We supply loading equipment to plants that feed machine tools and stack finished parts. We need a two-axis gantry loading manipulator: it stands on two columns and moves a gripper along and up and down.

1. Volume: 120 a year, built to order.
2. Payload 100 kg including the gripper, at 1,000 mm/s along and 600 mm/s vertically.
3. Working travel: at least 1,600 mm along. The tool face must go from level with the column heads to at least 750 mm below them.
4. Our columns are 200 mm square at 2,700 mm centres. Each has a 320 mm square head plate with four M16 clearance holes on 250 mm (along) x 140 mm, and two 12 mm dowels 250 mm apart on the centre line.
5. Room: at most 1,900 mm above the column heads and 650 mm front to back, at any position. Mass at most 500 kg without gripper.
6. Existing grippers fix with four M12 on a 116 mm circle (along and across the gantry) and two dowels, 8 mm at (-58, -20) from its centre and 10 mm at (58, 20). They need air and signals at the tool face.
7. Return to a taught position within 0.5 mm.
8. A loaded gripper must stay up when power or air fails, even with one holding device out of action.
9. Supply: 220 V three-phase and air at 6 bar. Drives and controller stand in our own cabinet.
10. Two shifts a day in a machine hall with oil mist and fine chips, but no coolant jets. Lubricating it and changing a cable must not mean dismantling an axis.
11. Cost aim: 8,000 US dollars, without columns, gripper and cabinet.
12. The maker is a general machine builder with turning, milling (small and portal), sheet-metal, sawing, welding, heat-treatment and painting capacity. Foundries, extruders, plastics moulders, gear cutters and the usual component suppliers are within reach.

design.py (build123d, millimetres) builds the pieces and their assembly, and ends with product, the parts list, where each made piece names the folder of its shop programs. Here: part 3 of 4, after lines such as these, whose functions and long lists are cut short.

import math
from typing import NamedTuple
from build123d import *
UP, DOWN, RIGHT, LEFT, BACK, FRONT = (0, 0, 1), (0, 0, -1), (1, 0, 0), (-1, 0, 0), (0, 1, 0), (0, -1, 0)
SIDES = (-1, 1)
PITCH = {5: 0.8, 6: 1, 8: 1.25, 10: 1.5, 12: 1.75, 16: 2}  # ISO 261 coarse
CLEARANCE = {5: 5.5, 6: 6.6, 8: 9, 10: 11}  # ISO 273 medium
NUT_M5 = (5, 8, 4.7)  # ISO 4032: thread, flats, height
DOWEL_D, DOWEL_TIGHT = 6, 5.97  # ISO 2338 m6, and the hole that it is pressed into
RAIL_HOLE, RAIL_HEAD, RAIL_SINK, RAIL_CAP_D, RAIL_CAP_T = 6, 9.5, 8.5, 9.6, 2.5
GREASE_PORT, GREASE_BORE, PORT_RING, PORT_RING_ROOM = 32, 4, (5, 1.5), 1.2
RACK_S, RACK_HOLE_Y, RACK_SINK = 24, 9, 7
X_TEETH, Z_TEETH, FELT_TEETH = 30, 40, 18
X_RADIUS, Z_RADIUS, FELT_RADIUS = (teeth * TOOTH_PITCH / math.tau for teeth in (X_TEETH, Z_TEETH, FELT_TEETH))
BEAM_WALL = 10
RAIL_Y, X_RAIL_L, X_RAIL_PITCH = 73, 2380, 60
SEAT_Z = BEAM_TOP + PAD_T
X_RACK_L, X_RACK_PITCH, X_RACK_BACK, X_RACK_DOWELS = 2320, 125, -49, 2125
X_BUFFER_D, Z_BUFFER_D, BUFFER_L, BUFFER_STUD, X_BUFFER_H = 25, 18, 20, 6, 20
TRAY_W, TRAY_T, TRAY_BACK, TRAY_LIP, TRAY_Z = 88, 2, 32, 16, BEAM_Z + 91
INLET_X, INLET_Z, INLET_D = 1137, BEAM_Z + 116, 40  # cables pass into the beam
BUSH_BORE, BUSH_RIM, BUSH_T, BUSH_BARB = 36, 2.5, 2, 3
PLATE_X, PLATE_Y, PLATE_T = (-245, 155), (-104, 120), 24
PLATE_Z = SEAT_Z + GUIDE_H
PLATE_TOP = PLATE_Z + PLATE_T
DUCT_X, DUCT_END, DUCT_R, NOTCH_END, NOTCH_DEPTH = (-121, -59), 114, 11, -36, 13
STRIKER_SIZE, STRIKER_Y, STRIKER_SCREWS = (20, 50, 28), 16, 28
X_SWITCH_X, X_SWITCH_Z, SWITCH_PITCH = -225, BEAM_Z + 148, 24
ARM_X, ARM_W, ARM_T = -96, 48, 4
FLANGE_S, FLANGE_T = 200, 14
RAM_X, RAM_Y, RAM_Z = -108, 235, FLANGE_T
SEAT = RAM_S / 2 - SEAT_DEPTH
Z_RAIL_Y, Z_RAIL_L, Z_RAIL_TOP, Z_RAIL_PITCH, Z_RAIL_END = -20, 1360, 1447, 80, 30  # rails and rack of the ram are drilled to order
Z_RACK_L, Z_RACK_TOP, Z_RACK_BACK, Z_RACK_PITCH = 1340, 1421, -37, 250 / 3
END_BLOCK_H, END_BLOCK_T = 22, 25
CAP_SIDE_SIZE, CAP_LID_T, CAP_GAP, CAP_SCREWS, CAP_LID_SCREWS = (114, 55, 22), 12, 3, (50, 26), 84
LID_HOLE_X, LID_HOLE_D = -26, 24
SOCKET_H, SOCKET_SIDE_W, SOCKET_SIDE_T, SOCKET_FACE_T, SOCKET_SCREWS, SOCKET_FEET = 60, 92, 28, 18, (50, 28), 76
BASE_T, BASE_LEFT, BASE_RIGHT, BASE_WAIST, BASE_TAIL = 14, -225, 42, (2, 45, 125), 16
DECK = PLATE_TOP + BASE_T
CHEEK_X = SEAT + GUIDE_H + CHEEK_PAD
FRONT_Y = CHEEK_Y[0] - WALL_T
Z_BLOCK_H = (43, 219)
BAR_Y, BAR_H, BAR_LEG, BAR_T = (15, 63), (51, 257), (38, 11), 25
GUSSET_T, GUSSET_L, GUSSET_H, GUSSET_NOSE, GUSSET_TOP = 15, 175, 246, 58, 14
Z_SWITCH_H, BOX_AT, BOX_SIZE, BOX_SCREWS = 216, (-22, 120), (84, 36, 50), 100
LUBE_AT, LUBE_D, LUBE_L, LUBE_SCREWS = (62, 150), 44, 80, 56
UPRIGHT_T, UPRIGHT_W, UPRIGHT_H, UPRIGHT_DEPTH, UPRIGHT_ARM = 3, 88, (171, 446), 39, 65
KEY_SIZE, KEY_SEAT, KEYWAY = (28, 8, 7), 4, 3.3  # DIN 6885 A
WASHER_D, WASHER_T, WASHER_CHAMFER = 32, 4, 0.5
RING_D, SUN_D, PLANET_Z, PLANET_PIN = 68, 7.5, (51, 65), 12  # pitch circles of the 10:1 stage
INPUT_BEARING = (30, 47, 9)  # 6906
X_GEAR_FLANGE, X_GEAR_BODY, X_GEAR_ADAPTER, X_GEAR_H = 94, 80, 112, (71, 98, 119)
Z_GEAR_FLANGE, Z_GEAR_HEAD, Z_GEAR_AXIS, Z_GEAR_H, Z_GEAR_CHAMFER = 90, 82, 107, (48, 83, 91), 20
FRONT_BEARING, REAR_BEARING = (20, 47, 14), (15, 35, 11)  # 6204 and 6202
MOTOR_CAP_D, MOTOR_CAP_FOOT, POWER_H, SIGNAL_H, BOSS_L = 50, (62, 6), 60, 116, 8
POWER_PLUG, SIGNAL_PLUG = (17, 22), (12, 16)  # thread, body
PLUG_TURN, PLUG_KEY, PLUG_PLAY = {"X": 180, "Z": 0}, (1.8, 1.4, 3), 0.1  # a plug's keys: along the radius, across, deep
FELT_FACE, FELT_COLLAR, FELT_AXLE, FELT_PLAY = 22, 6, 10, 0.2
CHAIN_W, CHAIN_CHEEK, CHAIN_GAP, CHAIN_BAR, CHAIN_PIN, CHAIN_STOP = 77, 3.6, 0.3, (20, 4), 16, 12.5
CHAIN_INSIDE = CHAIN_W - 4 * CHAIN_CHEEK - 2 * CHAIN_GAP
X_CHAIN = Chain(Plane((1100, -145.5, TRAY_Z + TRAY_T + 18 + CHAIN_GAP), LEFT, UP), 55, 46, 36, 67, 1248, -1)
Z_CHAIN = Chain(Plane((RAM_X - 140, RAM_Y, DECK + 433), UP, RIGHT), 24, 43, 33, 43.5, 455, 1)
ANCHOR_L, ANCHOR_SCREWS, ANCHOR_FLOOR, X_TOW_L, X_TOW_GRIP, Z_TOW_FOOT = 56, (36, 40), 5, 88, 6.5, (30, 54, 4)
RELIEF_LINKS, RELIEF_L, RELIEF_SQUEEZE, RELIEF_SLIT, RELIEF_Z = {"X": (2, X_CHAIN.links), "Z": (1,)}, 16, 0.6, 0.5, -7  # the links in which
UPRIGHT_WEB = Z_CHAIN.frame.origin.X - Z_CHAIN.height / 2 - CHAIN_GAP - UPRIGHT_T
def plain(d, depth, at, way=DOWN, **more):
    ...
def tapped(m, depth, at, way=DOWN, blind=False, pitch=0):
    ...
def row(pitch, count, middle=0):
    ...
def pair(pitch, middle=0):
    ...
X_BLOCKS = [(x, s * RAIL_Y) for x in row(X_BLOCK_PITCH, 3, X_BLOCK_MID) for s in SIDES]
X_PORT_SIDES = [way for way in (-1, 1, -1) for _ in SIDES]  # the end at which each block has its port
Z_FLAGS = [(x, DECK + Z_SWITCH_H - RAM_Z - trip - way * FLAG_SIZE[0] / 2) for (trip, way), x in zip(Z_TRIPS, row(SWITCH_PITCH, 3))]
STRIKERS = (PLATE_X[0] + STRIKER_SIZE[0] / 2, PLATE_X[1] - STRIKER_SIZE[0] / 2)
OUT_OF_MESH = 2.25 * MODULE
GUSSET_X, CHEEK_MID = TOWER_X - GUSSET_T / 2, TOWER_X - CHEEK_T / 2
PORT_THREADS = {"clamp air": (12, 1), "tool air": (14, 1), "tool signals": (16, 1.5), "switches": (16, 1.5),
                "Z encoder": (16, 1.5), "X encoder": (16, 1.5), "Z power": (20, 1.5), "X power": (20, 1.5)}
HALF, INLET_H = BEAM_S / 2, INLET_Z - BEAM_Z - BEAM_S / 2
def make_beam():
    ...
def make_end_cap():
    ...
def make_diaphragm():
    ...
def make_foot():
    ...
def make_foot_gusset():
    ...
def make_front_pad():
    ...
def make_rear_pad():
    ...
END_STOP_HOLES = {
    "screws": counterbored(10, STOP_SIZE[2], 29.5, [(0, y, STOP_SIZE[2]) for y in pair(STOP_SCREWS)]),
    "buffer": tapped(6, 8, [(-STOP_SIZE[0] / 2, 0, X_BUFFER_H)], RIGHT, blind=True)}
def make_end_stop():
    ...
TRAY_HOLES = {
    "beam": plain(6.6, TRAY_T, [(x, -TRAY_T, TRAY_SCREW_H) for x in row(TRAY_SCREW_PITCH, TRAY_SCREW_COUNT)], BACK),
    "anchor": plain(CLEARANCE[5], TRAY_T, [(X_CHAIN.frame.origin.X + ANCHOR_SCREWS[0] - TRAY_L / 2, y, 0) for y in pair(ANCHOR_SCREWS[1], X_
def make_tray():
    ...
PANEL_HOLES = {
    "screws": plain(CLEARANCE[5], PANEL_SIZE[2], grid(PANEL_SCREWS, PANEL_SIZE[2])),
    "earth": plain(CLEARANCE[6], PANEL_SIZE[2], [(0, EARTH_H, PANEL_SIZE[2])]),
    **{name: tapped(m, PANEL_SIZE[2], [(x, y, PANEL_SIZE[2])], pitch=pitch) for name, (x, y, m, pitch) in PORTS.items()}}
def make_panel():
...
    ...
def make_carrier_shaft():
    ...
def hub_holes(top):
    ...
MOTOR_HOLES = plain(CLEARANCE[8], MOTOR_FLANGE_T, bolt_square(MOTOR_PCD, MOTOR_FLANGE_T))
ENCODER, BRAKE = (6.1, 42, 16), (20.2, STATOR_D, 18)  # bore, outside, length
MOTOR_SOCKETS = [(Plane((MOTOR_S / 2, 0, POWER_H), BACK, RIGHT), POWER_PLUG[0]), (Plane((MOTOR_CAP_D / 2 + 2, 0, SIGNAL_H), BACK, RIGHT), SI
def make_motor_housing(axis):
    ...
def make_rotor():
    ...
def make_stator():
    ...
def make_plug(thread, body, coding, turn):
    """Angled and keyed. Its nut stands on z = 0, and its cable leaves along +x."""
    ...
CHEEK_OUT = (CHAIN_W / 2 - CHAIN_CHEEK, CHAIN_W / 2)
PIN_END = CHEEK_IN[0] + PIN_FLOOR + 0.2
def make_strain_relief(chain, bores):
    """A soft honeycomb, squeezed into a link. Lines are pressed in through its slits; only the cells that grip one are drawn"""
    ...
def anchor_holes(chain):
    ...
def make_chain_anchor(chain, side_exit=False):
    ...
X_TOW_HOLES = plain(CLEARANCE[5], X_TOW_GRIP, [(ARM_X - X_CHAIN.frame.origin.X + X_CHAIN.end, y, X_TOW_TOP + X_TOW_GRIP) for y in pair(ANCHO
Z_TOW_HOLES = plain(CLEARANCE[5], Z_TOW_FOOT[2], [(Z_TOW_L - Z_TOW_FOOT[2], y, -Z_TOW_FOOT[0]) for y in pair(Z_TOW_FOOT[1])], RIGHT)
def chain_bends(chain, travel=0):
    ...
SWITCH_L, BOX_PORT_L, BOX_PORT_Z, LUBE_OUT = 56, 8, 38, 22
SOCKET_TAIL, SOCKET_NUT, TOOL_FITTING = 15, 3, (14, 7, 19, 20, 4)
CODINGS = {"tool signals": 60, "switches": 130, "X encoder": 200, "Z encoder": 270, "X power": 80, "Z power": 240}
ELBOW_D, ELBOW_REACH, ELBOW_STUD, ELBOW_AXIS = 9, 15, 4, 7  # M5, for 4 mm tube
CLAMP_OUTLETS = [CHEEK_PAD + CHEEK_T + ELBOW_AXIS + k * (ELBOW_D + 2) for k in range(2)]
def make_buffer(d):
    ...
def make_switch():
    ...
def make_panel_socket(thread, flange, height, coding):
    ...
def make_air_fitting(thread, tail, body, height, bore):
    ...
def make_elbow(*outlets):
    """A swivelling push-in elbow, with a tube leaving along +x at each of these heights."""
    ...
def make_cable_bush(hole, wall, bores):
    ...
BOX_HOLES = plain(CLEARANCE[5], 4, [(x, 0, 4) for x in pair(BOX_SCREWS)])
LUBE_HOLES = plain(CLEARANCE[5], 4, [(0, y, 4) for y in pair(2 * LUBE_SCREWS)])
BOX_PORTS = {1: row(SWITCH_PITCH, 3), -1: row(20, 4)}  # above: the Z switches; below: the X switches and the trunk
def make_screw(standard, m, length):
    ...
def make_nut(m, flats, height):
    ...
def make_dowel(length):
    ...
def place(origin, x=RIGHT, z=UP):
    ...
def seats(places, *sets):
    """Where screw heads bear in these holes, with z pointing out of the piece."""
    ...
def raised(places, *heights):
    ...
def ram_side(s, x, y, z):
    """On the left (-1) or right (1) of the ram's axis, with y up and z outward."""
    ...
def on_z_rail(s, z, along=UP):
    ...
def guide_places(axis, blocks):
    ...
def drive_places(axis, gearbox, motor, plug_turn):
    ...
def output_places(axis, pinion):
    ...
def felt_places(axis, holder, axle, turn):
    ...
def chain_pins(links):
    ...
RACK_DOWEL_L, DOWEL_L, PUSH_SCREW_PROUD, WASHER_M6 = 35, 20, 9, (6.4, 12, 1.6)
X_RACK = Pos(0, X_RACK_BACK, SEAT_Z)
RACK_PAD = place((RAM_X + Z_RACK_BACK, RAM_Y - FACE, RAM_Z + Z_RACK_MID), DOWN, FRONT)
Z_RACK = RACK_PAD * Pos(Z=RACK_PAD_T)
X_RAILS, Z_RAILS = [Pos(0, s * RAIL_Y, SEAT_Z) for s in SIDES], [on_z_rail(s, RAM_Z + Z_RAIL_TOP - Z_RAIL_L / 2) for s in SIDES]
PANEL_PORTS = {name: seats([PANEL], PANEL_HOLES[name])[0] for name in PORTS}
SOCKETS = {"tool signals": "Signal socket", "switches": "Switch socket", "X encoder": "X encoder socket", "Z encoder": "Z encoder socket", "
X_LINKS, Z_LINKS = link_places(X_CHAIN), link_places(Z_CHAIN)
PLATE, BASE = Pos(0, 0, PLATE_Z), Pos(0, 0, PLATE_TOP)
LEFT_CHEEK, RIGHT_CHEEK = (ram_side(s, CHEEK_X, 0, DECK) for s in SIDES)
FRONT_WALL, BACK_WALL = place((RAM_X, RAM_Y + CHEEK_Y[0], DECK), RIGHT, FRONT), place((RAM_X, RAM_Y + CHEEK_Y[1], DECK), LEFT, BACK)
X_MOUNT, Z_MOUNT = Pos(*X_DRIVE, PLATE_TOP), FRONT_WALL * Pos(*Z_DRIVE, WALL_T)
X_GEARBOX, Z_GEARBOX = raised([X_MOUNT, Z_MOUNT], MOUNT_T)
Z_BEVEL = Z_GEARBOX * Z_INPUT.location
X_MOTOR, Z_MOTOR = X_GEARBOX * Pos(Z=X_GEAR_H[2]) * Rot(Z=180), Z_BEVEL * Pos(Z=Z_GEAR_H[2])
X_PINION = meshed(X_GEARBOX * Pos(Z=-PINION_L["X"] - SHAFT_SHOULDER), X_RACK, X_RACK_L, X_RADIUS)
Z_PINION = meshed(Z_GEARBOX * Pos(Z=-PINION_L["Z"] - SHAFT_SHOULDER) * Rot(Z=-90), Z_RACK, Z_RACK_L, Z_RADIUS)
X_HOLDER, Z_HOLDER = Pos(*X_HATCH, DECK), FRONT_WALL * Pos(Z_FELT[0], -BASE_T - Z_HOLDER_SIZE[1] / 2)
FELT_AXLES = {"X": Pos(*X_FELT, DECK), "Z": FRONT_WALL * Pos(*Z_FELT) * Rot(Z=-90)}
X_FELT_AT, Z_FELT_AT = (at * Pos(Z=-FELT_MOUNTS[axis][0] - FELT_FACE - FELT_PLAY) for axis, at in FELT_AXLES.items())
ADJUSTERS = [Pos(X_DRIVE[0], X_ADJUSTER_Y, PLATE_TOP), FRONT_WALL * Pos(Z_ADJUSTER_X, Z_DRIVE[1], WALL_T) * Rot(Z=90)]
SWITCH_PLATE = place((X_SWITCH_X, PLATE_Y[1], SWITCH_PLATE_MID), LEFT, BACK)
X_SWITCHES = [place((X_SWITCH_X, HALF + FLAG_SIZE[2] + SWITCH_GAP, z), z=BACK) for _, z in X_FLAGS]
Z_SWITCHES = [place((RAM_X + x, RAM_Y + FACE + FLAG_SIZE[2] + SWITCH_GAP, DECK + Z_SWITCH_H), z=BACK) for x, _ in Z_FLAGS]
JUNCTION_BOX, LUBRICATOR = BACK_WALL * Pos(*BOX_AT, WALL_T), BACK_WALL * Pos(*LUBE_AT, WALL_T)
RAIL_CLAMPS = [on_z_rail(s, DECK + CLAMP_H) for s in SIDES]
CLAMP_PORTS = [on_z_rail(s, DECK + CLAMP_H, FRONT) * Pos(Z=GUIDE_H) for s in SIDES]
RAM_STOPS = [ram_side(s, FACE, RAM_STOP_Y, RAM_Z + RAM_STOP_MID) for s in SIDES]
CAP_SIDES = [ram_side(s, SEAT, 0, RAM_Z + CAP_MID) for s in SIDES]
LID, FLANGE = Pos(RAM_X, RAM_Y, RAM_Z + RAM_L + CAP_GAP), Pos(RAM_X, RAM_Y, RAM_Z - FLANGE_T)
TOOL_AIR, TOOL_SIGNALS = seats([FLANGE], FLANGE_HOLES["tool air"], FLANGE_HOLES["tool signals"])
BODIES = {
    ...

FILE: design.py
    "carriage": {
        **guide_places("X", [place((*p, SEAT_Z), (-way, 0, 0)) for p, way in zip(X_BLOCKS, X_PORT_SIDES)]), "X grease nipple": seats([PLATE], PLATE_HOLES["nipples"]),
        "Carriage plate": [PLATE], "Striker": [place((x, STRIKER_Y, PLATE_Z), z=DOWN) for x in STRIKERS],
        "Switch plate": [SWITCH_PLATE], "X switch": X_SWITCHES, "X switch nut": seats([SWITCH_PLATE], SWITCH_PLATE_HOLES["switches"]),
        **felt_places("X", X_HOLDER, FELT_AXLES["X"], 90), **felt_places("Z", Z_HOLDER, FELT_AXLES["Z"], -90),
        "X gearbox plate": [X_MOUNT], "Z gearbox plate": [Z_MOUNT], "Mesh adjuster": ADJUSTERS, "Push screw nut": seats(ADJUSTERS, ADJUSTER_HOLES["push"]),
        **drive_places("X", X_GEARBOX, X_MOTOR, PLUG_TURN["X"]), **drive_places("Z", Z_GEARBOX, Z_MOTOR, PLUG_TURN["Z"]),
        "Z gearbox adapter": [Z_BEVEL], "Z cover screw": seats([Z_GEARBOX], COVER_SCREWS), "Z bevel bearing": raised([Z_BEVEL], Z_GEAR_H[0] - INPUT_BEARING[2]),
        "Bracket base": [BASE], "Base dowel": raised(seats([BASE], BASE_HOLES["dowels"]), -BASE_T - DOWEL_L / 2),
        "Cheek dowel": raised(seats([BASE], BASE_HOLES["cheek dowels"]), -DOWEL_L / 2),
        "Bracket front": [FRONT_WALL], "Bracket back": [BACK_WALL], "Left cheek": [LEFT_CHEEK], "Right cheek": [RIGHT_CHEEK],
        "Bracket gusset": [place((RAM_X + s * GUSSET_X + GUSSET_T / 2, RAM_Y + FRONT_Y, DECK), FRONT, LEFT) for s in SIDES],
        "Stop bar": [ram_side(1, x, 0, DECK) for x in (-CHEEK_X, CHEEK_X - BAR_T)],
        **guide_places("Z", [on_z_rail(s, DECK + h, along) for s in SIDES for h, along in zip(Z_BLOCK_H, (DOWN, UP))]),
        "Z grease nipple": seats([LEFT_CHEEK], LEFT_CHEEK_HOLES["nipples"]) + seats([RIGHT_CHEEK], RIGHT_CHEEK_HOLES["nipples"]),
        "Rail clamp": RAIL_CLAMPS, "Clamp twin fitting": CLAMP_PORTS[:1], "Clamp fitting": CLAMP_PORTS[1:],
        "Z switch": Z_SWITCHES, "Z switch nut": seats([BACK_WALL], BACK_HOLES["switches"]), "Junction box": [JUNCTION_BOX], "Lubricator": [LUBRICATOR],
        "Chain arm": [Pos(ARM_X, 0, DECK)], "X chain tow bracket": X_LINKS[-1:], "X tow pin": chain_pins(X_LINKS[-1:]), "X tow nut": seats(X_LINKS[-1:], X_TOW_HOLES),
        "Chain upright": [Pos(UPRIGHT_WEB, RAM_Y, DECK + UPRIGHT_H[0])], "Z chain anchor": [Z_CHAIN.frame.location], "Z anchor nut": seats([Z_CHAIN.frame.location], anchor_holes(Z_CHAIN))},
    "ram": {
        "Ram": [Pos(RAM_X, RAM_Y, RAM_Z)], "Rack pad": [RACK_PAD],
        "Z rail": Z_RAILS, "Z rail cap": raised(seats(Z_RAILS, Z_RAIL_SCREWS), RAIL_SINK - RAIL_CAP_T),
        "Z rack": [Z_RACK], "Z rack dowel": raised(seats([Z_RACK], Z_RACK_BORES["dowels"])[:1], -RACK_DOWEL_L),
        "Rack end block": [place((RAM_X + Z_RACK_BACK + RACK_S / 2, Z_RACK.position.Y, RAM_Z + Z_RACK_TOP + END_BLOCK_H / 2), z=FRONT)],
        "Z flag": [place((RAM_X + x, RAM_Y + FACE, RAM_Z + h), UP, BACK) for x, h in Z_FLAGS],
        "Ram stop": RAM_STOPS, "Lift buffer": seats(RAM_STOPS, RAM_STOP_HOLES["buffer"]),
        "Cap side": CAP_SIDES, "Cap buffer": [at for at in seats(CAP_SIDES, CAP_SIDE_HOLES["buffer"]) if at.position.Y > RAM_Y], "Cap lid": [LID],
        "Lid grommet": seats([LID], LID_HOLES["cables"]),
        "Socket side": [ram_side(s, SEAT, 0, RAM_Z + SOCKET_H / 2) for s in SIDES],
        "Socket face": [place((RAM_X, RAM_Y + s * SEAT, RAM_Z + SOCKET_H / 2), (-s, 0, 0), (0, s, 0)) for s in SIDES],
        "Tool flange": [FLANGE], "Tool air outlet": [TOOL_AIR], "Tool socket": [TOOL_SIGNALS * place((0, 0, SOCKET_NUT), z=DOWN)],
        "Z chain tow bracket": Z_LINKS[-1:], "Z tow pin": chain_pins(Z_LINKS[-1:])},
    "X pinion": output_places("X", X_PINION), "X rotor": {"X rotor": [X_MOTOR], "X sun": [X_GEARBOX]},
    "Z pinion": output_places("Z", Z_PINION), "Z sun": {"Z sun and crown wheel": [Z_GEARBOX]}, "Z rotor": {"Z rotor": [Z_MOTOR], "Z bevel pinion": [Z_BEVEL]},
    "X felt": {"X felt pinion": [meshed(X_FELT_AT, X_RACK, X_RACK_L, FELT_RADIUS)]},
    "Z felt": {"Z felt pinion": [meshed(Z_FELT_AT, Z_RACK, Z_RACK_L, FELT_RADIUS)]}}
AT = {name: places for body in BODIES.values() for name, places in body.items()}
AT |= {"X chain link": X_LINKS[:-1], "X chain pin": chain_pins(X_LINKS[:-1]), "Z chain link": Z_LINKS[:-1], "Z chain pin": chain_pins(Z_LINKS[:-1])}
AT |= {f"{axis} strain relief": [AT[f"{axis} chain link"][k - 1] for k in links] for axis, links in RELIEF_LINKS.items()}
RELIEFS = {f"{axis} chain link-{k}": [f"{axis} strain relief-{n + 1}"] for axis, links in RELIEF_LINKS.items() for n, k in enumerate(links)}

CAP, BUTTON, SUNK, HEX = "ISO4762", "ISO7380", "ISO10642", "ISO4017"
WASHER_HOLE = plain(CLEARANCE[8], WASHER_T, [(0, 0, WASHER_T)])
SCREWS = {  # standard, thread, length, the piece under the head, its holes
    "X rail screw": (CAP, 5, 20, "X rail", X_RAIL_SCREWS),
    "X rack screw": (CAP, 6, 30, "X rack", X_RACK_BORES["screws"]),
    "End stop screw": (CAP, 10, 40, "End stop", END_STOP_HOLES["screws"]),
    "X flag screw": (SUNK, 5, 12, "X flag", FLAG_HOLES["screws"]),
    "Panel screw": (BUTTON, 5, 12, "Connector panel", PANEL_HOLES["screws"]),
    "Earth screw": (BUTTON, 6, 16, "Earth washer", plain(WASHER_M6[0], WASHER_M6[2], [(0, 0, WASHER_M6[2])])),
    "Tray screw": (BUTTON, 5, 10, "Chain tray", TRAY_HOLES["beam"]),
    "X anchor screw, thread lock": (BUTTON, 5, 12, "X chain anchor", plain(CLEARANCE[5], TRAY_T, [(x, y, z - ANCHOR_FLOOR - TRAY_T) for x, y, z in anchor_holes(X_CHAIN).at], UP)),
    "X block screw": (CAP, 5, 20, "Carriage plate", PLATE_HOLES["blocks"]),
    "Striker screw": (CAP, 6, 25, "Striker", STRIKER_HOLES["screws"]),
    "Switch plate screw": (CAP, 6, 16, "Switch plate", SWITCH_PLATE_HOLES["screws"]),
    **{f"{axis} {name}": screw for axis, holes in (("X", X_MOUNT_HOLES), ("Z", Z_MOUNT_HOLES)) for name, screw in (
        ("slot screw, thread lock", (CAP, 6, 16, f"{axis} gearbox plate", holes["slots"])),
        ("gearbox screw, thread lock", (CAP, 6, 16, f"{axis} gearbox plate", holes["gearbox"])),
        ("motor screw, thread lock", (CAP, 8, 20, f"{axis} motor housing", MOTOR_HOLES)),
        ("pinion screw, thread lock", (BUTTON, 8, 20, f"{axis} pinion washer", WASHER_HOLE)))},
    "X hub screw": (CAP, 5, 16, "X sun", hub_holes(X_GEAR_H[2])[0]),
    "Z hub screw": (CAP, 5, 16, "Z bevel pinion", hub_holes(Z_GEAR_H[2])[0]),
    "Adjuster screw": (CAP, 6, 16, "Mesh adjuster", ADJUSTER_HOLES["screws"]),
    "Pull screw": (HEX, 6, 35, "Mesh adjuster", ADJUSTER_HOLES["pull"]),
    "Push screw": (HEX, 6, 35, "Push screw nut", tapped(6, PUSH_SCREW_PROUD, [(0, 0, PUSH_SCREW_PROUD)])),
    "Base screw, thread lock": (CAP, 8, 20, "Bracket base", BASE_HOLES["carriage"]),
    "Tower screw, thread lock": (CAP, 8, 20, "Bracket base", BASE_HOLES["tower"]),
    "Front wall screw": (CAP, 8, 20, "Bracket front", FRONT_HOLES["cheeks"]),
    "Back wall screw": (CAP, 8, 20, "Bracket back", BACK_HOLES["cheeks"]),
    "Long gusset screw": (CAP, 6, 50, "Bracket gusset", GUSSET_HOLES["lower"]),
    "Short gusset screw": (CAP, 6, 25, "Bracket gusset", GUSSET_HOLES["upper"]),
    "Left block screw": (CAP, 5, 20, "Left cheek", LEFT_CHEEK_HOLES["blocks"]),
    "Right block screw": (CAP, 5, 20, "Right cheek", RIGHT_CHEEK_HOLES["blocks"]),
    "Left bar screw": (CAP, 6, 25, "Left cheek", LEFT_CHEEK_HOLES["stop bar"]),
    "Right bar screw": (CAP, 6, 25, "Right cheek", RIGHT_CHEEK_HOLES["stop bar"]),
    "X holder screw": (BUTTON, 6, 16, "X felt holder", X_HOLDER_HOLES["screws"]),
    "Z holder screw": (CAP, 6, 45, "Z felt holder", Z_HOLDER_HOLES["screws"]),
    "Junction box screw": (BUTTON, 5, 12, "Junction box", BOX_HOLES),
    "Lubricator screw": (BUTTON, 5, 12, "Lubricator", LUBE_HOLES),
    "Arm screw, thread lock": (BUTTON, 6, 12, "Chain arm", ARM_HOLES["deck"]),
    "X tow screw, thread lock": (BUTTON, 5, 16, "Chain arm", ARM_HOLES["chain"]),
    "Upright screw, thread lock": (BUTTON, 6, 12, "Chain upright", UPRIGHT_HOLES["cheek"]),
    "Z anchor screw, thread lock": (BUTTON, 5, 16, "Chain upright", UPRIGHT_HOLES["anchor"]),
    "Z rail screw": (CAP, 5, 16, "Z rail", Z_RAIL_SCREWS),
    "Z rack screw": (CAP, 6, 30, "Z rack", Z_RACK_BORES["screws"]),
    "End block screw": (CAP, 6, 25, "Rack end block", END_BLOCK_HOLES["screw"]),
    "Z flag screw": (SUNK, 5, 12, "Z flag", FLAG_HOLES["screws"]),
    "Ram stop screw": (CAP, 6, 25, "Ram stop", RAM_STOP_HOLES["screws"]),
    "Cap side screw, thread lock": (CAP, 6, 20, "Cap side", CAP_SIDE_HOLES["ram"]),
    "Lid screw, thread lock": (CAP, 6, 16, "Cap lid", LID_HOLES["sides"]),
    "Z tow screw": (BUTTON, 5, 12, "Z chain tow bracket", Z_TOW_HOLES),
    "Socket side screw, thread lock": (CAP, 8, 25, "Socket side", SOCKET_SIDE_HOLES["ram"]),
    "Socket face screw, thread lock": (CAP, 8, 16, "Socket face", SOCKET_FACE_HOLES["ram"]),
    "Flange screw, thread lock": (CAP, 8, 20, "Tool flange", FLANGE_HOLES["socket"])}
for name, (_, _, _, under, *sets) in SCREWS.items():
    AT[name] = next(body for body in BODIES.values() if under in body)[name] = seats(AT[under], *sets)


def set_out(name, piece=None):
    """Every copy in its place; a screw is made from its row."""
    piece = make_screw(*SCREWS[name][:3]) if name in SCREWS else piece
    return [at * piece for at in AT[name]]


# ---------------------------------------------------------------- what each piece is
def copies(*names):
    """A piece's name stands for all of its copies."""
    return [copy for name in names for copy in ([f"{name}-{k + 1}" for k in range(len(AT[name]))] if name in AT else [name])]


def xyz(point):
    return [round(c, 3) + 0 for c in point]


def made(folder, finish, material="mild steel S235"):
    return {"folder": folder, "material": material, "finish": finish}


def bought(name, grams, finish, material="steel", taps=(), stud=None):
    """stud: thread, pitch, and from where to where along z."""
    threads = [{"male": False, "d": h.d, "pitch": h.pitch, "from": xyz(p), "to": xyz(Vector(p) + Vector(h.way) * h.depth)} for h in taps for p in h.at]
    if stud:
        threads.append({"male": True, "d": stud[0], "pitch": stud[1], "from": [0, 0, stud[2]], "to": [0, 0, stud[3]]})
    return {"bought": name, "grams": grams, "finish": finish, "material": material} | ({"threads": threads} if threads else {})


WHITE, RED, BLACK, PALE = "#f4f4f6 paint", "#e04a48 paint", "#1c1c1c paint", "#eeeeec paint"
ZINC, YELLOW_ZINC, BLACKENED, GROUND = "zinc steel", "#d9dcae zinc", "blackened steel", "#eceef0 steel"
BRIGHT_SCREWS = ("End stop screw", "Base screw, thread lock", "X slot screw, thread lock", "End block screw", "Tray screw", "Panel screw", "Earth screw", "Pull screw", "Push screw", "Arm screw, thread lock", "Upright screw, thread lock", "X holder screw")
MOTOR = ("AC servo motor, short 110 frame, shaft 19 x 40, 220 V 1.2 kW, 4 N m, 5000 rpm top speed, "
         "with thermal protector, 24 V spring brake 8 N m and 17 bit absolute encoder")
MOTORS = {axis: f"{MOTOR}, keyed sockets, coding {CODINGS[f'{axis} power']} for power and {CODINGS[f'{axis} encoder']} for encoder" for axis in "XZ"}
UNITS = {
    "X": ("planetary gearbox, 90 frame, 10:1, 5 arcmin, taper roller output", "drag chain 28 x 62, pitch 46, R67, snap-open crossbars, with end brackets"),
    "Z": ("right-angle planetary gearbox, 90 frame, 30:1, 5 arcmin, taper roller output", "drag chain 25 x 62, pitch 43, R43, snap-open crossbars, with locking end brackets")}


def elbow_piece(name, grams):
    return bought(name, grams, "nickel", "brass", stud=(5, PITCH[5], -ELBOW_STUD, 0))


def axis_pieces(axis, rail_l, rack_l, teeth, chain, plugs):
    motor, (gearbox, drag_chain), stud = MOTORS[axis], UNITS[axis], FELT_MOUNTS[axis][1]
    block, felt = "guide block for profile rail 20, standard, 17.8 kN, top port open", f"felt oiling pinion, module 2, 18 teeth, on its axle with a collar of {FELT_MOUNTS[axis][0]:g}"
    sockets = [{"male": True, "d": thread, "pitch": 1, "from": xyz(seat.origin), "to": xyz(seat.origin + seat.z_dir * BOSS_L)} for seat, thread in MOTOR_SOCKETS]
    return {f"{axis} {name}": piece for name, piece in {
        "rail": bought(f"profile rail 20, {rail_l} long", round(2.21 * rail_l), GROUND),
        "rail cap": bought("hole cap for profile rail 20", 0.2, "light grey plastic" if axis == "X" else "black plastic", "acetal (POM)"),
        "guide block": bought(block, 275, GROUND, taps=[GUIDE_TAPS]),
        "ball return": bought(block, 25, "#7a1f1c plastic", "acetal (POM)"),
        "port ring": {"bought": f"ORING {PORT_RING[0]}x{PORT_RING[1]}", "material": "rubber NBR"},
        "grease nipple": bought("grease nipple M6, DIN 71412 A, straight", 3.1, ZINC, ZINC, stud=(GREASE_NIPPLE_D, PITCH[6], -GREASE_NIPPLE_DEEP, 0)),
        "rack": bought(f"helical rack, module 2, 24 x 24, {rack_l} long, hardened and ground", 4 * rack_l, BLACKENED),
        "rack dowel": {"bought": f"ISO2338 {DOWEL_D}x{RACK_DOWEL_L}"},
        "pinion": bought(f"helical pinion, module 2, {teeth} teeth, bore 25, case-hardened and ground", 690 if axis == "X" else 1130, "steel"),
        "key": bought(f"parallel key DIN6885 A 8 x 7 x {KEY_SIZE[0]}, steel C45", 12, "steel"),
        "pinion washer": made("pinion_washer", BLACKENED, "steel C45"),
        "felt pinion": bought(felt, 8, "#c9b58a felt", "felt"),
        "felt axle": bought(felt, 105 if axis == "X" else 35, ZINC, taps=[oil_inlet(stud)], stud=(FELT_AXLE, 1, 0, stud)),
        "felt holder": made(f"{axis.lower()}_felt_holder", WHITE),
        "oil elbow": elbow_piece("push-in elbow M5, 4 mm tube, swivelling", 6),
        "gearbox plate": made(f"{axis.lower()}_mount", WHITE),
        "gearbox seal": bought("rotary shaft seal 35 x 52 x 7, type A, nbr", 17.9, "black rubber", "rubber"),
        "output bearing": bought(gearbox, 220, "steel"),
        "sun bearing": bought(gearbox, 50, "steel"),
        "carrier shaft": bought(gearbox, 740, "steel", taps=[SHAFT_TAP]),
        "planet": bought(gearbox, 75, "steel"),
        "motor housing": bought(motor, 1800, BLACK, "aluminium") | {"threads": sockets},
        "stator": bought(motor, 1150, "steel"),
        "brake": bought(motor, 850, BLACKENED),
        "rotor": bought(motor, 1500, "steel"),
        "motor front bearing": bought(motor, 110, "steel"),
        "motor rear bearing": bought(motor, 45, "steel"),
        "encoder": bought(motor, 60, "dark green plastic", "PBT-GF30"),
        "power plug": bought(f"angled keyed motor plug M17, 7 poles, 600 V 20 A, coding {CODINGS[f'{axis} power']}", 60, plugs, "brass", taps=[tapped(POWER_PLUG[0], BOSS_L, [(0, 0, 0)], UP, pitch=1)]),
        "encoder plug": bought(f"angled keyed encoder plug M12, 8 poles, shielded, coding {CODINGS[f'{axis} encoder']}", 25, plugs, "brass", taps=[tapped(SIGNAL_PLUG[0], BOSS_L, [(0, 0, 0)], UP, pitch=1)]),
        "flag": made("flag", ZINC),
        "switch": bought("inductive limit and home switch M12, 4 mm range, 24 V 10 mA, PNP", 25, "nickel", "brass", stud=(12, 1, 0, SWITCH_L - 8)),
        "switch nut": {"bought": "ISO4035 M12x1"},
        "chain link": bought(drag_chain, 46, "black plastic", "PA6-GF30"),
        "chain pin": bought(drag_chain, 1.8, "#e6ee48 plastic", "acetal (POM)"),
        "tow pin": bought(drag_chain, 1.8, "#e6ee48 plastic", "acetal (POM)"),
        "chain anchor": bought(drag_chain, 50, "black plastic", "PA6-GF30"),
        "anchor nut": {"bought": "ISO4032 M5"},
        "strain relief": bought(f"slit honeycomb strain relief, {chain.height - 2 * CHAIN_BAR[1]} x {CHAIN_INSIDE:.0f}", 12, "black rubber", "TPE"),
        "chain tow bracket": bought(drag_chain, 80, "black plastic", "PA6-GF30")}.items()}


def socket_piece(name, grams, thread, pitch):
    return bought(name, grams, "nickel", "brass", stud=(thread, pitch, -SOCKET_TAIL, 0))


def buffer_piece(d):
    return bought(f"polyurethane buffer {d} x {BUFFER_L}, stud M6 cut to {BUFFER_STUD}", round(d * d / 40), "black rubber", "TPU", stud=(6, 1, -BUFFER_STUD, 0))


PIECES = {
    "Beam": made("beam", WHITE), "Diaphragm": made("diaphragm", WHITE), "Beam end cap": made("end_cap", WHITE),
    "Foot": made("foot", WHITE), "Foot gusset": made("foot_gusset", WHITE), "Front pad": made("front_pad", WHITE), "Rear pad": made("rear_pad", WHITE),
    "End stop": made("end_stop", WHITE), "Chain tray": made("tray", WHITE, "steel DC01"), "Connector panel": made("panel", WHITE),
    "Carriage plate": made("carriage_plate", RED), "Striker": made("striker", WHITE), "Switch plate": made("switch_plate", WHITE),
    "Chain arm": made("chain_arm", WHITE), "Mesh adjuster": made("adjuster", WHITE),
    "Bracket base": made("bracket_base", WHITE), "Bracket front": made("bracket_front", WHITE), "Bracket back": made("bracket_back", WHITE),
    "Left cheek": made("left_cheek", WHITE), "Right cheek": made("right_cheek", WHITE), "Bracket gusset": made("bracket_gusset", WHITE),
    "Stop bar": made("stop_bar", WHITE), "Chain upright": made("upright", WHITE, "steel DC01"),
    "Ram": made("ram", WHITE), "Rack pad": made("rack_pad", WHITE), "Rack end block": made("rack_end_block", WHITE), "Ram stop": made("ram_stop", WHITE),
    "Cap side": made("cap_side", "#f0f0e2 paint"), "Cap lid": made("cap_lid", WHITE),
    "Socket side": made("socket_side", YELLOW_ZINC), "Socket face": made("socket_face", YELLOW_ZINC), "Tool flange": made("tool_flange", "#dcdee0 zinc"),
    **axis_pieces("X", X_RAIL_L, X_RACK_L, X_TEETH, X_CHAIN, "nickel"), **axis_pieces("Z", Z_RAIL_L, Z_RACK_L, Z_TEETH, Z_CHAIN, "black plastic"),
    "X gearbox housing": bought(UNITS["X"][0], 2200, BLACK, taps=[GEAR_TAPS, X_MOTOR_TAPS]), "X sun": bought(UNITS["X"][0], 310, "steel", taps=hub_holes(X_GEAR_H[2])[1:]),
    "Z gearbox housing": bought(UNITS["Z"][0], 3200, PALE, taps=[GEAR_TAPS]), "Z gearbox adapter": bought(UNITS["Z"][0], 650, BLACK, "aluminium", taps=[Z_MOTOR_TAPS]),
    "Z sun and crown wheel": bought(UNITS["Z"][0], 310, "steel"), "Z bevel pinion": bought(UNITS["Z"][0], 370, "steel", taps=hub_holes(Z_GEAR_H[2])[1:]), "Z bevel bearing": bought(UNITS["Z"][0], 50, "steel"),
    "Z cover screw": bought(UNITS["Z"][0], 3, BLACKENED),
    "X buffer": buffer_piece(X_BUFFER_D), "Lift buffer": buffer_piece(Z_BUFFER_D), "Cap buffer": buffer_piece(Z_BUFFER_D),
    "Rail clamp": bought("wedge rail clamp for profile rail 20, spring-closed, opened by air at 6 bar, 1500 N", 880, BLACKENED, taps=[CLAMP_TAPS]),
    "Clamp fitting": elbow_piece("long push-in elbow M5, 4 mm tube, swivelling", 20), "Clamp twin fitting": elbow_piece("long twin push-in elbow M5, two 4 mm tubes, swivelling", 28),
    "Clamp air inlet": socket_piece("bulkhead push-in fitting M12 x 1 for 4 mm tube", 18, 12, 1),
    "Tool air inlet": socket_piece("bulkhead push-in fitting M14 x 1 for 6 mm tube", 25, 14, 1),
    "Tool air outlet": bought("push-in fitting M14 x 1 for 6 mm tube", 25, "nickel", "brass", stud=(14, 1, -TOOL_FITTING[1], 0)),
    **{name: socket_piece(f"keyed panel socket M20, 6 poles and earth, 600 V 20 A, coding {CODINGS[port]}", 45, *PORT_THREADS[port]) if "power" in port
       else socket_piece(f"keyed panel socket M16, 12 poles, 60 V 2 A, coding {CODINGS[port]}", 25, *PORT_THREADS[port]) for port, name in SOCKETS.items()},
    "Tool socket": bought("keyed rear-mounted socket M16, 12 poles, 60 V 2 A", 28, "nickel", "brass", stud=(16, 1.5, SOCKET_NUT, SOCKET_NUT + FLANGE_T)),
    "Cable bush": bought("snap-in cable bush for a 40 hole", 6, "black rubber", "rubber EPDM"),
    "Lid grommet": bought("split snap-in clamping grommet for a 24 hole, two lines of 6", 7, "black rubber", "rubber EPDM"),
    "Junction box": bought("sensor junction box, 6 ports, 24 V, IP67", 160, "dark grey plastic", "PBT-GF30"),
    "Lubricator": bought("spring-driven lubricator, 60 ml, two outlets", 240, "light grey plastic", "PA6"),
    "Base dowel": {"bought": f"ISO2338 {DOWEL_D}x{DOWEL_L}"}, "Cheek dowel": {"bought": f"ISO2338 {DOWEL_D}x{DOWEL_L}"},

    "Push screw nut": {"bought": "ISO4032 M6"}, "X tow nut": {"bought": "ISO4032 M5"}, "Earth washer": {"bought": "ISO7089 M6"},
    **{name: {"bought": f"{standard} M{m}x{length}", "finish": ZINC if name in BRIGHT_SCREWS else BLACKENED} for name, (standard, m, length, *_) in SCREWS.items()}}


def joined(kind, name, *to):
    """The copies of the first are shared out evenly among those of the others."""
    many, few = copies(name), copies(*to)
    return [[copy, few[k * len(few) // len(many)], kind] for k, copy in enumerate(many)]


JOINS = [
    *[join for name in ("Diaphragm", "Beam end cap", "Foot", "Foot gusset", "Front pad", "Rear pad") for join in joined("weld", name, "Beam")],
    *joined("weld", "Foot gusset", "Foot"), *joined("weld", "Rack pad", "Ram"), *joined("snap", "Cable bush", "Beam"), *joined("snap", "Lid grommet", "Cap lid"),
    *[[relief, link, "press"] for link, (relief,) in RELIEFS.items()],
    *joined("press", "X rail cap", "X rail"), *joined("press", "Z rail cap", "Z rail"),
    *joined("press", "X rack dowel", "Front pad"), *joined("press", "X rack dowel", "Beam"), *joined("press", "Z rack dowel", "Rack pad"), *joined("press", "Z rack dowel", "Ram"),
    *joined("press", "Base dowel", "Carriage plate"), *joined("press", "Cheek dowel", "Bracket base"),
    *joined("press", "X gearbox seal", "X gearbox housing"), *joined("press", "Z gearbox seal", "Z gearbox housing"),
    *joined("clamp", "X sun", "X rotor"), *joined("clamp", "Z bevel pinion", "Z rotor")]

# ---------------------------------------------------------------- how it moves
CHAINS = {"X": (X_CHAIN, X_LINKS, "frame", "carriage"), "Z": (Z_CHAIN, Z_LINKS, "carriage", "ram")}
CHAIN_BODIES = {f"{axis} link {k}": [f"{axis} chain link-{k}", f"{axis} chain pin-{2 * k - 1}", f"{axis} chain pin-{2 * k}", *RELIEFS.get(f"{axis} chain link-{k}", [])]
                for axis, (chain, *_) in CHAINS.items() for k in range(1, chain.links + 1)}


def heading(at, way=UP):
    return xyz((at * Pos(*way)).position - at.position)


def spindle(name, at):
    return {"name": name, "type": "hinge", "on": "carriage", "moves": name, "at": xyz(at.position), "axis": heading(at)}


def chain_hinges(axis):
    chain, links, fixed, _ = CHAINS[axis]
    most = math.degrees(2 * math.asin(chain.pitch / 2 / chain.radius))
    return [{"name": f"{axis} link {k + 1}", "type": "hinge", "on": f"{axis} link {k}" if k else fixed, "moves": f"{axis} link {k + 1}", "at": xyz(at.position),
             "axis": heading(at, FRONT), "range": [round(-bend, 2), round(max(most - bend, 0), 2)], "limp": True} for k, (at, bend) in enumerate(zip(links, chain_bends(chain)))]


def rolls_on(axis, wheel, copy, radius):
    return {"follows": f"{axis} {wheel}", "drive": axis, "ratio": round(-math.degrees(1 / radius), 4), "between": [f"{axis} {copy}-1", f"{axis} rack-1"]}


def stroke(axis, start, end, speed):
    """In steps of about a link, so that the chain rolls along."""
    chain = CHAINS[axis][0]
    steps, drawn = math.ceil(abs(end - start) / chain.pitch), chain_bends(chain)
    travels = [start + (end - start) * k / steps for k in range(steps + 1)]
    bends = [[round(bend - rest, 2) + 0 for bend, rest in zip(chain_bends(chain, travel), drawn)] for travel in travels]
    return [{"move": {axis: round(travel, 1)} | {f"{axis} link {k + 1}": b for k, (a, b) in enumerate(zip(before, now)) if a != b},
             "seconds": round(abs(end - start) / steps / speed, 3), "steady": True} for travel, before, now in zip(travels[1:], bends, bends[1:])]


X_SPEED, Z_SPEED, LIFT, STATIONS = 1000, 600, 300, (0, -250, 850, 0)


def transfer(start, end):
    """Lift, traverse, set down, and wait for the gripper."""
    return [*stroke("Z", 0, LIFT, Z_SPEED), *stroke("X", start, end, X_SPEED), *stroke("Z", LIFT, 0, Z_SPEED), {"move": {"Z": 0}, "seconds": 0.3}]


# ---------------------------------------------------------------- cables and hoses
LINES = {"clamp air": 4, "tool air": 6, "tool signals": 5.8, "switches": 7, "Z encoder": 7, "X encoder": 7, "Z power": 8.8, "X power": 8.8}  # from the beam outward
LINE_GAP = (CHAIN_INSIDE - sum(LINES.values())) / (len(LINES) + 1)
LANES = {name: sum(list(LINES.values())[:k]) + LINE_GAP * (k + 1) + d / 2 for k, (name, d) in enumerate(LINES.items())}
IN_BUSH = dict(zip(LINES, ((-13, 5.5), (-12.5, -5.5), (-6, 5.5), (-5.5, -5.5), (1.5, 5.5), (2, -5.5), (11, 5.5), (10.5, -5.5))))
NOTCH_Z, DUCT_Z, THIN_LINE, THIN_BEND = PLATE_TOP - NOTCH_DEPTH / 2, PLATE_TOP + 5, 4, 20
TOOL_LANES = {"tool air": 5, "tool signals": -5}  # in the Z chain and the lid, from the ram's axis
# From the duct the lines pass through the gussets' windows: to the right side by side at one height, to the left one over the other, clear of the nipples
MOTOR_RISERS, MOTOR_LEVEL, RISER_X, MOTOR_BEND = dict(zip(("X power", "X encoder", "Z power", "Z encoder"), row(8.6, 4, 100))), 55, 25, 30
SIDE_LEVELS, SIDE_Y, SIDE_BEND, LOW_LEVEL = dict(zip(LINES, row(10, 4, 100))), 100, 25, 37


def via(body, point, way):
    return [body, xyz(point), xyz(way)]


def on(body, at, point, way):
    return via(body, (at * Pos(*point)).position, heading(at, way))


def quarter(body, corner, way_in, way_out, radius):
    """A round bend in place of a square corner."""
    corner, a, b = Vector(corner), Vector(way_in), Vector(way_out)
    return [via(body, corner - a * radius, a), via(body, corner + (b - a) * radius * (1 - math.sqrt(0.5)), (a + b).normalized()), via(body, corner + b * radius, b)]


def along_chain(axis, y):
    chain, links, *_ = CHAINS[axis]
    return [on(f"{axis} link {k + 1}", at, (chain.pitch / 2, y, 0), RIGHT) for k, at in enumerate(links[:-1])]


def to_carriage(name):
    """From the panel across the beam, through the X chain and up into the duct."""
    lane, (dx, dz), inner = LANES[name], IN_BUSH[name], X_CHAIN.frame.origin.Y + CHAIN_INSIDE / 2
    x, z = INLET_X + dx, INLET_Z + dz
    first, last = ([on(f"X link {k}", X_LINKS[k - 1], (u, lane - CHAIN_INSIDE / 2, RELIEF_Z), RIGHT) for u in pair(RELIEF_L, X_CHAIN.pitch / 2)] for k in RELIEF_LINKS["X"])
    return [on("frame", PANEL_PORTS[name], (0, 0, -SOCKET_TAIL), DOWN), via("frame", (x, BEAM_WALL + 8 - HALF, z), FRONT),
            *quarter("frame", (x, inner - lane, z), FRONT, LEFT, min(x - X_CHAIN.frame.origin.X - 4, lane + 12)),
            *first, *along_chain("X", lane - CHAIN_INSIDE / 2)[3:-2], *last,
            *quarter("carriage", (DUCT_X[0] + lane, inner - lane, NOTCH_Z), RIGHT, BACK, PLATE_Y[0] - inner + lane), via("carriage", (DUCT_X[0] + lane, NOTCH_END - DUCT_R, DUCT_Z), BACK)]


def to_window(name, y, level, way, bend):
    x = DUCT_X[0] + LANES[name]
    return [*to_carriage(name), *quarter("carriage", (x, y, DUCT_Z), BACK, UP, bend), *quarter("carriage", (x, y, DECK + level), UP, way, bend)]


def to_motor(name):
    y, plug, body = MOTOR_RISERS[name], AT[f"{name} plug"][0], (POWER_PLUG if "power" in name else SIGNAL_PLUG)[1]
    end = on("carriage", plug, (body + 4, 0, BOSS_L + body / 2), LEFT)
    return [*to_window(name, y, MOTOR_LEVEL, RIGHT, MOTOR_BEND), *quarter("carriage", (RISER_X, y, DECK + MOTOR_LEVEL), RIGHT, UP, MOTOR_BEND),
            via("carriage", (RISER_X, y, end[1][2] - y + end[1][1]), UP), end]


def to_bracket_side(name, x):
    return [*to_window(name, SIDE_Y, SIDE_LEVELS[name], LEFT, SIDE_BEND), *quarter("carriage", (x, SIDE_Y, DECK + SIDE_LEVELS[name]), LEFT, BACK, SIDE_BEND)]


def to_tool(name, port, height):
    """Up the Z chain, through the lid and down inside the ram."""
    x, lane = Z_CHAIN.frame.origin.X, TOOL_LANES[name]
    y = RAM_Y + lane
    return [*to_bracket_side(name, x), *quarter("carriage", (x, y, DECK + SIDE_LEVELS[name]), BACK, UP, 50), via("carriage", (x, y, Z_CHAIN.frame.origin.Z - ANCHOR_L), UP), *along_chain("Z", -lane),
            *[on("ram", LID, (LID_HOLE_X, lane, z), DOWN) for z in (CAP_LID_T + BUSH_T, -BUSH_BARB)], on("ram", LID, (LID_HOLE_X / 2, 2 * lane, -150), DOWN), on("ram", port, (0, 0, height), DOWN)]


def box_port(s, k, back=0):
    return on("carriage", JUNCTION_BOX, (BOX_PORTS[s][k], s * (BOX_SIZE[1] / 2 + BOX_PORT_L + back), BOX_PORT_Z), (0, -s, 0))


def from_switch(at):
    return on("carriage", at, (0, 0, SWITCH_L), UP)


def mouth(name, height):
    """Where a tube enters an elbow."""
    return (AT[name][0] * Pos(ELBOW_REACH, 0, height)).position


def tube(*corners):
    """A thin tube on the carriage, straight from corner to corner."""
    points = [Vector(p) for p in corners]
    ways = [(b - a).normalized() for a, b in zip(points, points[1:])]
    bends = [point for corner, a, b in zip(points[1:], ways, ways[1:]) for point in quarter("carriage", corner, a, b, THIN_BEND)]
    return [via("carriage", points[0], ways[0]), *bends, via("carriage", points[-1], ways[-1])]


def clamp_hoses():
    """To the left clamp, and from its twin elbow through both windows to the right one."""
    supply, branch = (mouth("Clamp twin fitting", z) for z in CLAMP_OUTLETS)
    right, level, low, y = mouth("Clamp fitting", CLAMP_OUTLETS[0]), DECK + SIDE_LEVELS["clamp air"], DECK + LOW_LEVEL, SIDE_Y + 6
    drop = supply.Y - 45
    across = tube(branch, (branch.X, drop, branch.Z), (branch.X, drop, low), (branch.X, y, low), (right.X, y, low), (right.X, drop, low), (right.X, drop, right.Z), right)
    behind_risers = [via("carriage", (x, y + 18, low), RIGHT) for x in DUCT_X]
    return [[*to_bracket_side("clamp air", supply.X), *tube((supply.X, drop - 25, level), (supply.X, drop, level), (supply.X, drop, supply.Z), supply)], across[:10] + behind_risers + across[10:]]


def oil_lines():
    """From the lubricator: under the base to the Z felt, and round the left cheek to the X felt."""
    near, far = ((LUBRICATOR * Pos(0, -LUBE_L / 2 - 8, LUBE_OUT + 14 * k)).position for k in range(2))
    x_felt, z_felt, low, side = mouth("X oil elbow", ELBOW_AXIS), mouth("Z oil elbow", ELBOW_AXIS), DECK + LOW_LEVEL, BASE_LEFT - 14
    return [tube(near, (near.X, near.Y, z_felt.Z), (BASE_LEFT, near.Y, z_felt.Z), (BASE_LEFT, z_felt.Y + 8, z_felt.Z), (BASE_LEFT + 40, z_felt.Y + 8, z_felt.Z)) + [via("carriage", z_felt, RIGHT)],
            tube(far, (far.X, far.Y, low), (side, far.Y, low), (side, SIDE_Y - 12, low), (x_felt.X, SIDE_Y - 12, low), (x_felt.X, SIDE_Y - 34, low)) + [via("carriage", x_felt, FRONT)]]


def line(d, through, finish="#d4d4d6 plastic"):
    return {"d": d, "finish": finish, "through": through}


def cables():
    x, z, port = Z_CHAIN.frame.origin.X - 10, DECK + 20, box_port(-1, 3)
    return [
        *[line(LINES[name], to_motor(name)) for name in MOTOR_RISERS],
        line(LINES["tool air"], to_tool("tool air", TOOL_AIR, TOOL_FITTING[3])),
        line(LINES["tool signals"], to_tool("tool signals", TOOL_SIGNALS, SOCKET_NUT + SOCKET_TAIL)),
        *[line(LINES["clamp air"], hose) for hose in clamp_hoses()],
        line(LINES["switches"], [*to_bracket_side("switches", x), via("carriage", (x, RAM_Y + Z_RAIL_Y, z), BACK), *quarter("carriage", (x, port[1][1], z), BACK, RIGHT, 35), *quarter("carriage", (*port[1][:2], z), RIGHT, UP, 35), port]),
        *[line(THIN_LINE, [from_switch(at), via("carriage", (X_SWITCH_X, RAM_Y + FACE, at.position.Z), BACK), box_port(-1, k, 110), box_port(-1, k)]) for k, at in enumerate(X_SWITCHES)],
        *[line(THIN_LINE, [from_switch(at), on("carriage", at, (6, 22, SWITCH_L + 22), BACK), box_port(1, 2 - k)]) for k, at in enumerate(Z_SWITCHES)],
        *[line(THIN_LINE, way, "clear") for way in oil_lines()]]


# ---------------------------------------------------------------- order of assembly
def put(way, travel, *names):
    return [{"put": copies(*names), "from": xyz(way), "travel": travel}]


def fit(*names, travel=60, way=UP):
    """One after the other, each copy along its own axis."""
    steps = []
    for name in names:
        ways = {copy: heading(AT[copy.rsplit("-", 1)[0]][int(copy.rsplit("-", 1)[1]) - 1], way) for copy in copies(name)}
        for one in sorted({tuple(w) for w in ways.values()}):
            steps += put(one, travel, *[copy for copy, w in ways.items() if tuple(w) == one])
    return steps


def group(name, first, *steps, path):
    """Built on the bench, then brought in."""
    return [{"group": name, "steps": [{"put": copies(*first)}, *[step for some in steps for step in some]]}, {"put": [f"@{name}"], "path": [xyz(move) for move in path]}]


def unit(axis, bought_name):
    return [name for name, piece in PIECES.items() if name.startswith(axis) and piece.get("bought") == bought_name]


def felt_group(axis, path):
    return group(f"{axis} felt", [f"{axis} felt axle", f"{axis} felt pinion"], fit(f"{axis} felt holder", f"{axis} oil elbow"), path=path) + fit(f"{axis} holder screw")


def drive_group(axis, path):
    k = list(CHAINS).index(axis) + 1
    return group(f"{axis} drive", unit(axis, UNITS[axis][0]), fit(f"{axis} gearbox seal", f"{axis} gearbox plate", way=DOWN, travel=80), fit(f"{axis} gearbox screw, thread lock", f"{axis} key"),
                 fit(f"{axis} pinion", way=DOWN), fit(f"{axis} pinion washer", f"{axis} pinion screw, thread lock"), put(UP, 60, *unit(axis, MOTORS[axis])),
                 fit(f"{axis} motor screw, thread lock", travel=130), fit(f"{axis} hub screw", travel=70),
                 fit(f"Mesh adjuster-{k}"), fit(f"Push screw nut-{k}", f"Push screw-{k}", f"Pull screw-{k}", travel=45), path=path)


def chain_group(axis, path):
    links = [fit(link, way=RIGHT, travel=40) + fit(*RELIEFS.get(link, []), way=RIGHT) for link in copies(f"{axis} chain link", f"{axis} chain tow bracket")]
    return group(f"{axis} chain", [f"{axis} chain anchor"], *links,
                 fit(f"{axis} chain pin", f"{axis} tow pin", travel=20), path=path)


def z_unit():
    """The bracket is built round the ram, so that the cheeks take their spacing from its blocks. The left blocks are pushed against their shoulder
    and tightened first, the right ones last. Until they have air, the clamps are held open by their transport screws, and the ram by a prop."""
    return group(
        "Z unit", ["Ram"], fit("Rack pad", "Z rail", "Z rail screw", "Z rail cap", "Z rack", "Z rack screw", "Z rack dowel", "Rack end block", "End block screw", "Z flag", "Z flag screw"),
        put(UP, 850, "Z guide block", "Z ball return", "Rail clamp"), fit("Z port ring", "Left cheek", "Left block screw", "Right cheek", "Right block screw"),
        put(BACK, 80, "Stop bar"), fit("Left bar screw", "Right bar screw", "Z grease nipple", "Clamp twin fitting", "Clamp fitting"),
        fit("Bracket front", "Front wall screw", "Bracket back", "Back wall screw"), put(DOWN, 720, "Bracket base"), fit("Cheek dowel", way=DOWN, travel=40),
        put(UP, 280, "Bracket gusset"), fit("Tower screw, thread lock"), fit("Long gusset screw", "Short gusset screw", travel=120),
        fit("Cap side", "Cap side screw, thread lock", "Cap buffer", "Cap lid", "Lid screw, thread lock"), path=[(0, 0, 720)])


def order():
    return [
        {"put": ["Beam-1"]}, *fit("Diaphragm", travel=300), *fit("Beam end cap"), *fit("Foot", way=DOWN), *put(UP, 220, "Foot gusset"),
        *fit("Front pad", "Rear pad", "X rail", "X rail screw", "X rail cap", "X rack", "X rack screw", "X rack dowel", "X flag", "X flag screw", "Cable bush"),
        *fit(*copies("Chain tray"), way=FRONT), *fit("Tray screw", travel=100),
        *put(LEFT, 1400, "X guide block", "X ball return"), *fit("X port ring", "End stop", "End stop screw", "X buffer"),
        *group("carriage", ["Carriage plate"], fit("Striker", "Striker screw", "X grease nipple", "Switch plate", "Switch plate screw", "X switch", "X switch nut"), path=[(0, 0, 160)]),
        *fit("X block screw", "Base dowel"), *z_unit(), *fit("Base screw, thread lock"),
        *drive_group("X", [(0, OUT_OF_MESH, 0), (0, 0, 90)]), *fit("X slot screw, thread lock", travel=260),
        *fit("Ram stop", "Ram stop screw", "Lift buffer", "Socket side", "Socket side screw, thread lock", "Socket face", "Socket face screw, thread lock"),
        *drive_group("Z", [(OUT_OF_MESH, 0, 0), (0, -320, 0)]), *fit("Z slot screw, thread lock", travel=200),
        *felt_group("X", [(0, OUT_OF_MESH, 0), (0, 0, 90)]), *felt_group("Z", [(OUT_OF_MESH, 0, 0), (0, 0, -80), (400, 0, 0)]),
        *fit("Adjuster screw", "Z switch", "Z switch nut", "Junction box", "Junction box screw", "Lubricator", "Lubricator screw"),
        *put(LEFT, 60, "Chain upright"), *fit("Upright screw, thread lock"),
        *chain_group("X", [(0, 0, 20), (0, -120, 0)]), *fit("X anchor screw, thread lock", "X anchor nut"),
        *chain_group("Z", [(0, 0, 120)]), *fit("Z anchor screw, thread lock", "Z anchor nut", "Z tow screw"),
        # The panel is wired on the bench. Its leads are passed through the hand holes and the bush, plugs first, and laid into the opened chains
        # and the duct from above; the chain arm then shuts the duct. A worn lead comes out the same way, with its plug on.
        *group("panel", ["Connector panel"], fit("Clamp air inlet", "Tool air inlet", *SOCKETS.values()), path=[(0, 60, 0)]), *fit("Panel screw", "Earth washer", "Earth screw"),
        # The two tool lines drop through the lid and out of the ram's open end, where they are connected to the flange.
        # Their slack is drawn back as the flange goes on, and the split grommet then grips them.
        *group("flange", ["Tool flange"], put(UP, 40, "Tool socket", "Tool air outlet"), path=[(0, 0, -60)]), *fit("Flange screw, thread lock"),
        {"put": copies("Lid grommet"), "path": [[0, 0, 18], [120, 0, 0]]},
        *fit("Chain arm", "Arm screw, thread lock", "X tow screw, thread lock"), *fit("X tow nut", travel=20),
        *fit("X power plug", "X encoder plug", "Z power plug", "Z encoder plug", travel=20)]


if __name__ == "__main__":
    planet, seal = make_ring(PLANET_PIN, (RING_D - SUN_D) / 2 - 0.25, PLANET_Z[1] - PLANET_Z[0]), make_shaft_seal()
    rail_cap, chain_pin, z_buffer = make_ring(0, RAIL_CAP_D, RAIL_CAP_T), make_ring(0, CHAIN_PIN, CHEEK_OUT[1] - PIN_END), make_buffer(Z_BUFFER_D)
    block, ball_return, nipple, flag, switch, switch_nut = make_guide_block(), make_ball_return(), make_grease_nipple_nipple(), make_flag(), make_switch(), make_nut(12, 18, 6)
    x_relief = make_strain_relief(X_CHAIN, [(LANES[name] - CHAIN_INSIDE / 2, RELIEF_Z, d) for name, d in LINES.items()])
    z_relief = make_strain_relief(Z_CHAIN, [(-y, 0, LINES[name]) for name, y in TOOL_LANES.items()])
    felt, oil_elbow, carrier, key, washer = make_felt_pinion(), make_elbow(ELBOW_AXIS), make_carrier_shaft(), make_key(), make_pinion_washer()
    stator, rotor, taper_bearing, port_ring = make_stator(), make_rotor(), make_taper_bearing(), make_port_ring()
    assembly = Compound(children=[
        *set_out("Beam", make_beam()),  # Beam
        *set_out("Diaphragm", make_diaphragm()),  # Diaphragm
        *set_out("Beam end cap", make_end_cap()),  # Beam end cap
        *set_out("Foot", make_foot()),  # Foot
        *set_out("Foot gusset", make_foot_gusset()),  # Foot gusset
        *set_out("Front pad", make_front_pad()),  # Front pad
        *set_out("Rear pad", make_rear_pad()),  # Rear pad
        *set_out("X rail", make_rail(X_RAIL_L, X_RAIL_SCREWS)),  # X rail
        *set_out("X rail cap", rail_cap),  # X rail cap
        *set_out("X rack", make_rack(X_RACK_L, X_RACK_BORES)),  # X rack
        *set_out("X rack dowel", make_dowel(RACK_DOWEL_L)),  # X rack dowel
        *set_out("End stop", make_end_stop()),  # End stop
        *set_out("X buffer", make_buffer(X_BUFFER_D)),  # X buffer
        *set_out("X flag", flag),  # X flag
        *set_out("Connector panel", make_panel()),  # Connector panel
        *set_out("Earth washer", make_ring(*WASHER_M6)),  # Earth washer
        *set_out("Clamp air inlet", make_air_fitting(12, SOCKET_TAIL, 16, 12, 2.5)),  # Clamp air inlet
        *set_out("Tool air inlet", make_air_fitting(14, SOCKET_TAIL, 19, 12, 4)),  # Tool air inlet
        *set_out("Signal socket", make_panel_socket(16, 20, 12, CODINGS["tool signals"])),  # Signal socket
        *set_out("Switch socket", make_panel_socket(16, 20, 12, CODINGS["switches"])),  # Switch socket
        *set_out("X encoder socket", make_panel_socket(16, 20, 12, CODINGS["X encoder"])),  # X encoder socket
        *set_out("Z encoder socket", make_panel_socket(16, 20, 12, CODINGS["Z encoder"])),  # Z encoder socket
        *set_out("X power socket", make_panel_socket(20, 24, 16, CODINGS["X power"])),  # X power socket
        *set_out("Z power socket", make_panel_socket(20, 24, 16, CODINGS["Z power"])),  # Z power socket
        *set_out("Cable bush", make_cable_bush(INLET_D, BEAM_WALL, [(0, BUSH_BORE)])),  # Cable bush
        *set_out("Chain tray", make_tray()),  # Chain tray
        *set_out("X chain anchor", make_chain_anchor(X_CHAIN, side_exit=True)),  # X chain anchor
        *set_out("X anchor nut", make_nut(*NUT_M5)),  # X anchor nut
        *set_out("X rail screw"),  # X rail screw
        *set_out("X rack screw"),  # X rack screw
        *set_out("End stop screw"),  # End stop screw
        *set_out("X flag screw"),  # X flag screw
        *set_out("Panel screw"),  # Panel screw
        *set_out("Earth screw"),  # Earth screw
        *set_out("Tray screw"),  # Tray screw
        *set_out("X anchor screw, thread lock"),  # X anchor screw, thread lock
        *set_out("X guide block", block),  # X guide block
        *set_out("X ball return", ball_return),  # X ball return
        *set_out("X port ring", port_ring),  # X port ring
        *set_out("X grease nipple", nipple),  # X grease nipple
        *set_out("Carriage plate", make_carriage_plate()),  # Carriage plate
        *set_out("Striker", make_striker()),  # Striker
        *set_out("Switch plate", make_switch_plate()),  # Switch plate
        *set_out("X switch", switch),  # X switch
        *set_out("X switch nut", switch_nut),  # X switch nut
        *set_out("X felt holder", make_x_felt_holder()),  # X felt holder
        *set_out("X felt axle", make_felt_axle(*FELT_MOUNTS["X"])),  # X felt axle
        *set_out("X oil elbow", oil_elbow),  # X oil elbow
        *set_out("X holder screw"),  # X holder screw
        *set_out("Z felt holder", make_z_felt_holder()),  # Z felt holder
        *set_out("Z felt axle", make_felt_axle(*FELT_MOUNTS["Z"])),  # Z felt axle
        *set_out("Z oil elbow", oil_elbow),  # Z oil elbow
        *set_out("Z holder screw"),  # Z holder screw
        *set_out("X gearbox plate", make_x_mount()),  # X gearbox plate
        *set_out("Z gearbox plate", make_z_mount()),  # Z gearbox plate
        *set_out("Mesh adjuster", make_adjuster()),  # Mesh adjuster
        *set_out("Push screw nut", make_nut(6, 10, 5.2)),  # Push screw nut
        *set_out("X gearbox housing", make_x_gear_housing()),  # X gearbox housing
        *set_out("X gearbox seal", seal),  # X gearbox seal
        *set_out("X output bearing", taper_bearing),  # X output bearing
        *set_out("X sun bearing", make_ring(*INPUT_BEARING)),  # X sun bearing
        *set_out("X motor housing", make_motor_housing("X")),  # X motor housing
        *set_out("X stator", stator),  # X stator
        *set_out("X brake", make_ring(*BRAKE)),  # X brake
        *set_out("X encoder", make_ring(*ENCODER)),  # X encoder
        *set_out("X motor front bearing", make_ring(*FRONT_BEARING)),  # X motor front bearing
        *set_out("X motor rear bearing", make_ring(*REAR_BEARING)),  # X motor rear bearing
        *set_out("X power plug", make_plug(*POWER_PLUG, CODINGS["X power"], PLUG_TURN["X"])),  # X power plug
        *set_out("X encoder plug", make_plug(*SIGNAL_PLUG, CODINGS["X encoder"], PLUG_TURN["X"])),  # X encoder plug
        *set_out("Z gearbox housing", make_z_gear_housing()),  # Z gearbox housing
        *set_out("Z gearbox seal", seal),  # Z gearbox seal
        *set_out("Z output bearing", taper_bearing),  # Z output bearing
        *set_out("Z sun bearing", make_ring(*INPUT_BEARING)),  # Z sun bearing
        *set_out("Z motor housing", make_motor_housing("Z")),  # Z motor housing
        *set_out("Z stator", stator),  # Z stator
        *set_out("Z encoder", make_ring(*ENCODER)),  # Z encoder
        *set_out("Z motor front bearing", make_ring(*FRONT_BEARING)),  # Z motor front bearing
        *set_out("Z motor rear bearing", make_ring(*REAR_BEARING)),  # Z motor rear bearing
        *set_out("Z power plug", make_plug(*POWER_PLUG, CODINGS["Z power"], PLUG_TURN["Z"])),  # Z power plug
        *set_out("Z encoder plug", make_plug(*SIGNAL_PLUG, CODINGS["Z encoder"], PLUG_TURN["Z"])),  # Z encoder plug
        *set_out("Z gearbox adapter", make_z_gear_adapter()),  # Z gearbox adapter
        *set_out("Z cover screw", make_screw(CAP, 5, COVER_SCREW_L)),  # Z cover screw
        *set_out("Z bevel bearing", make_ring(*INPUT_BEARING)),  # Z bevel bearing
        *set_out("Z brake", make_ring(*BRAKE)),  # Z brake
        *set_out("Bracket base", make_bracket_base()),  # Bracket base
        *set_out("Base dowel", make_dowel(DOWEL_L)),  # Base dowel
        *set_out("Cheek dowel", make_dowel(DOWEL_L)),  # Cheek dowel
        *set_out("Bracket front", make_bracket_front()),  # Bracket front
        *set_out("Bracket back", make_bracket_back()),  # Bracket back
        *set_out("Left cheek", make_left_cheek()),  # Left cheek
        *set_out("Right cheek", make_right_cheek()),  # Right cheek
        *set_out("Bracket gusset", make_bracket_gusset()),  # Bracket gusset
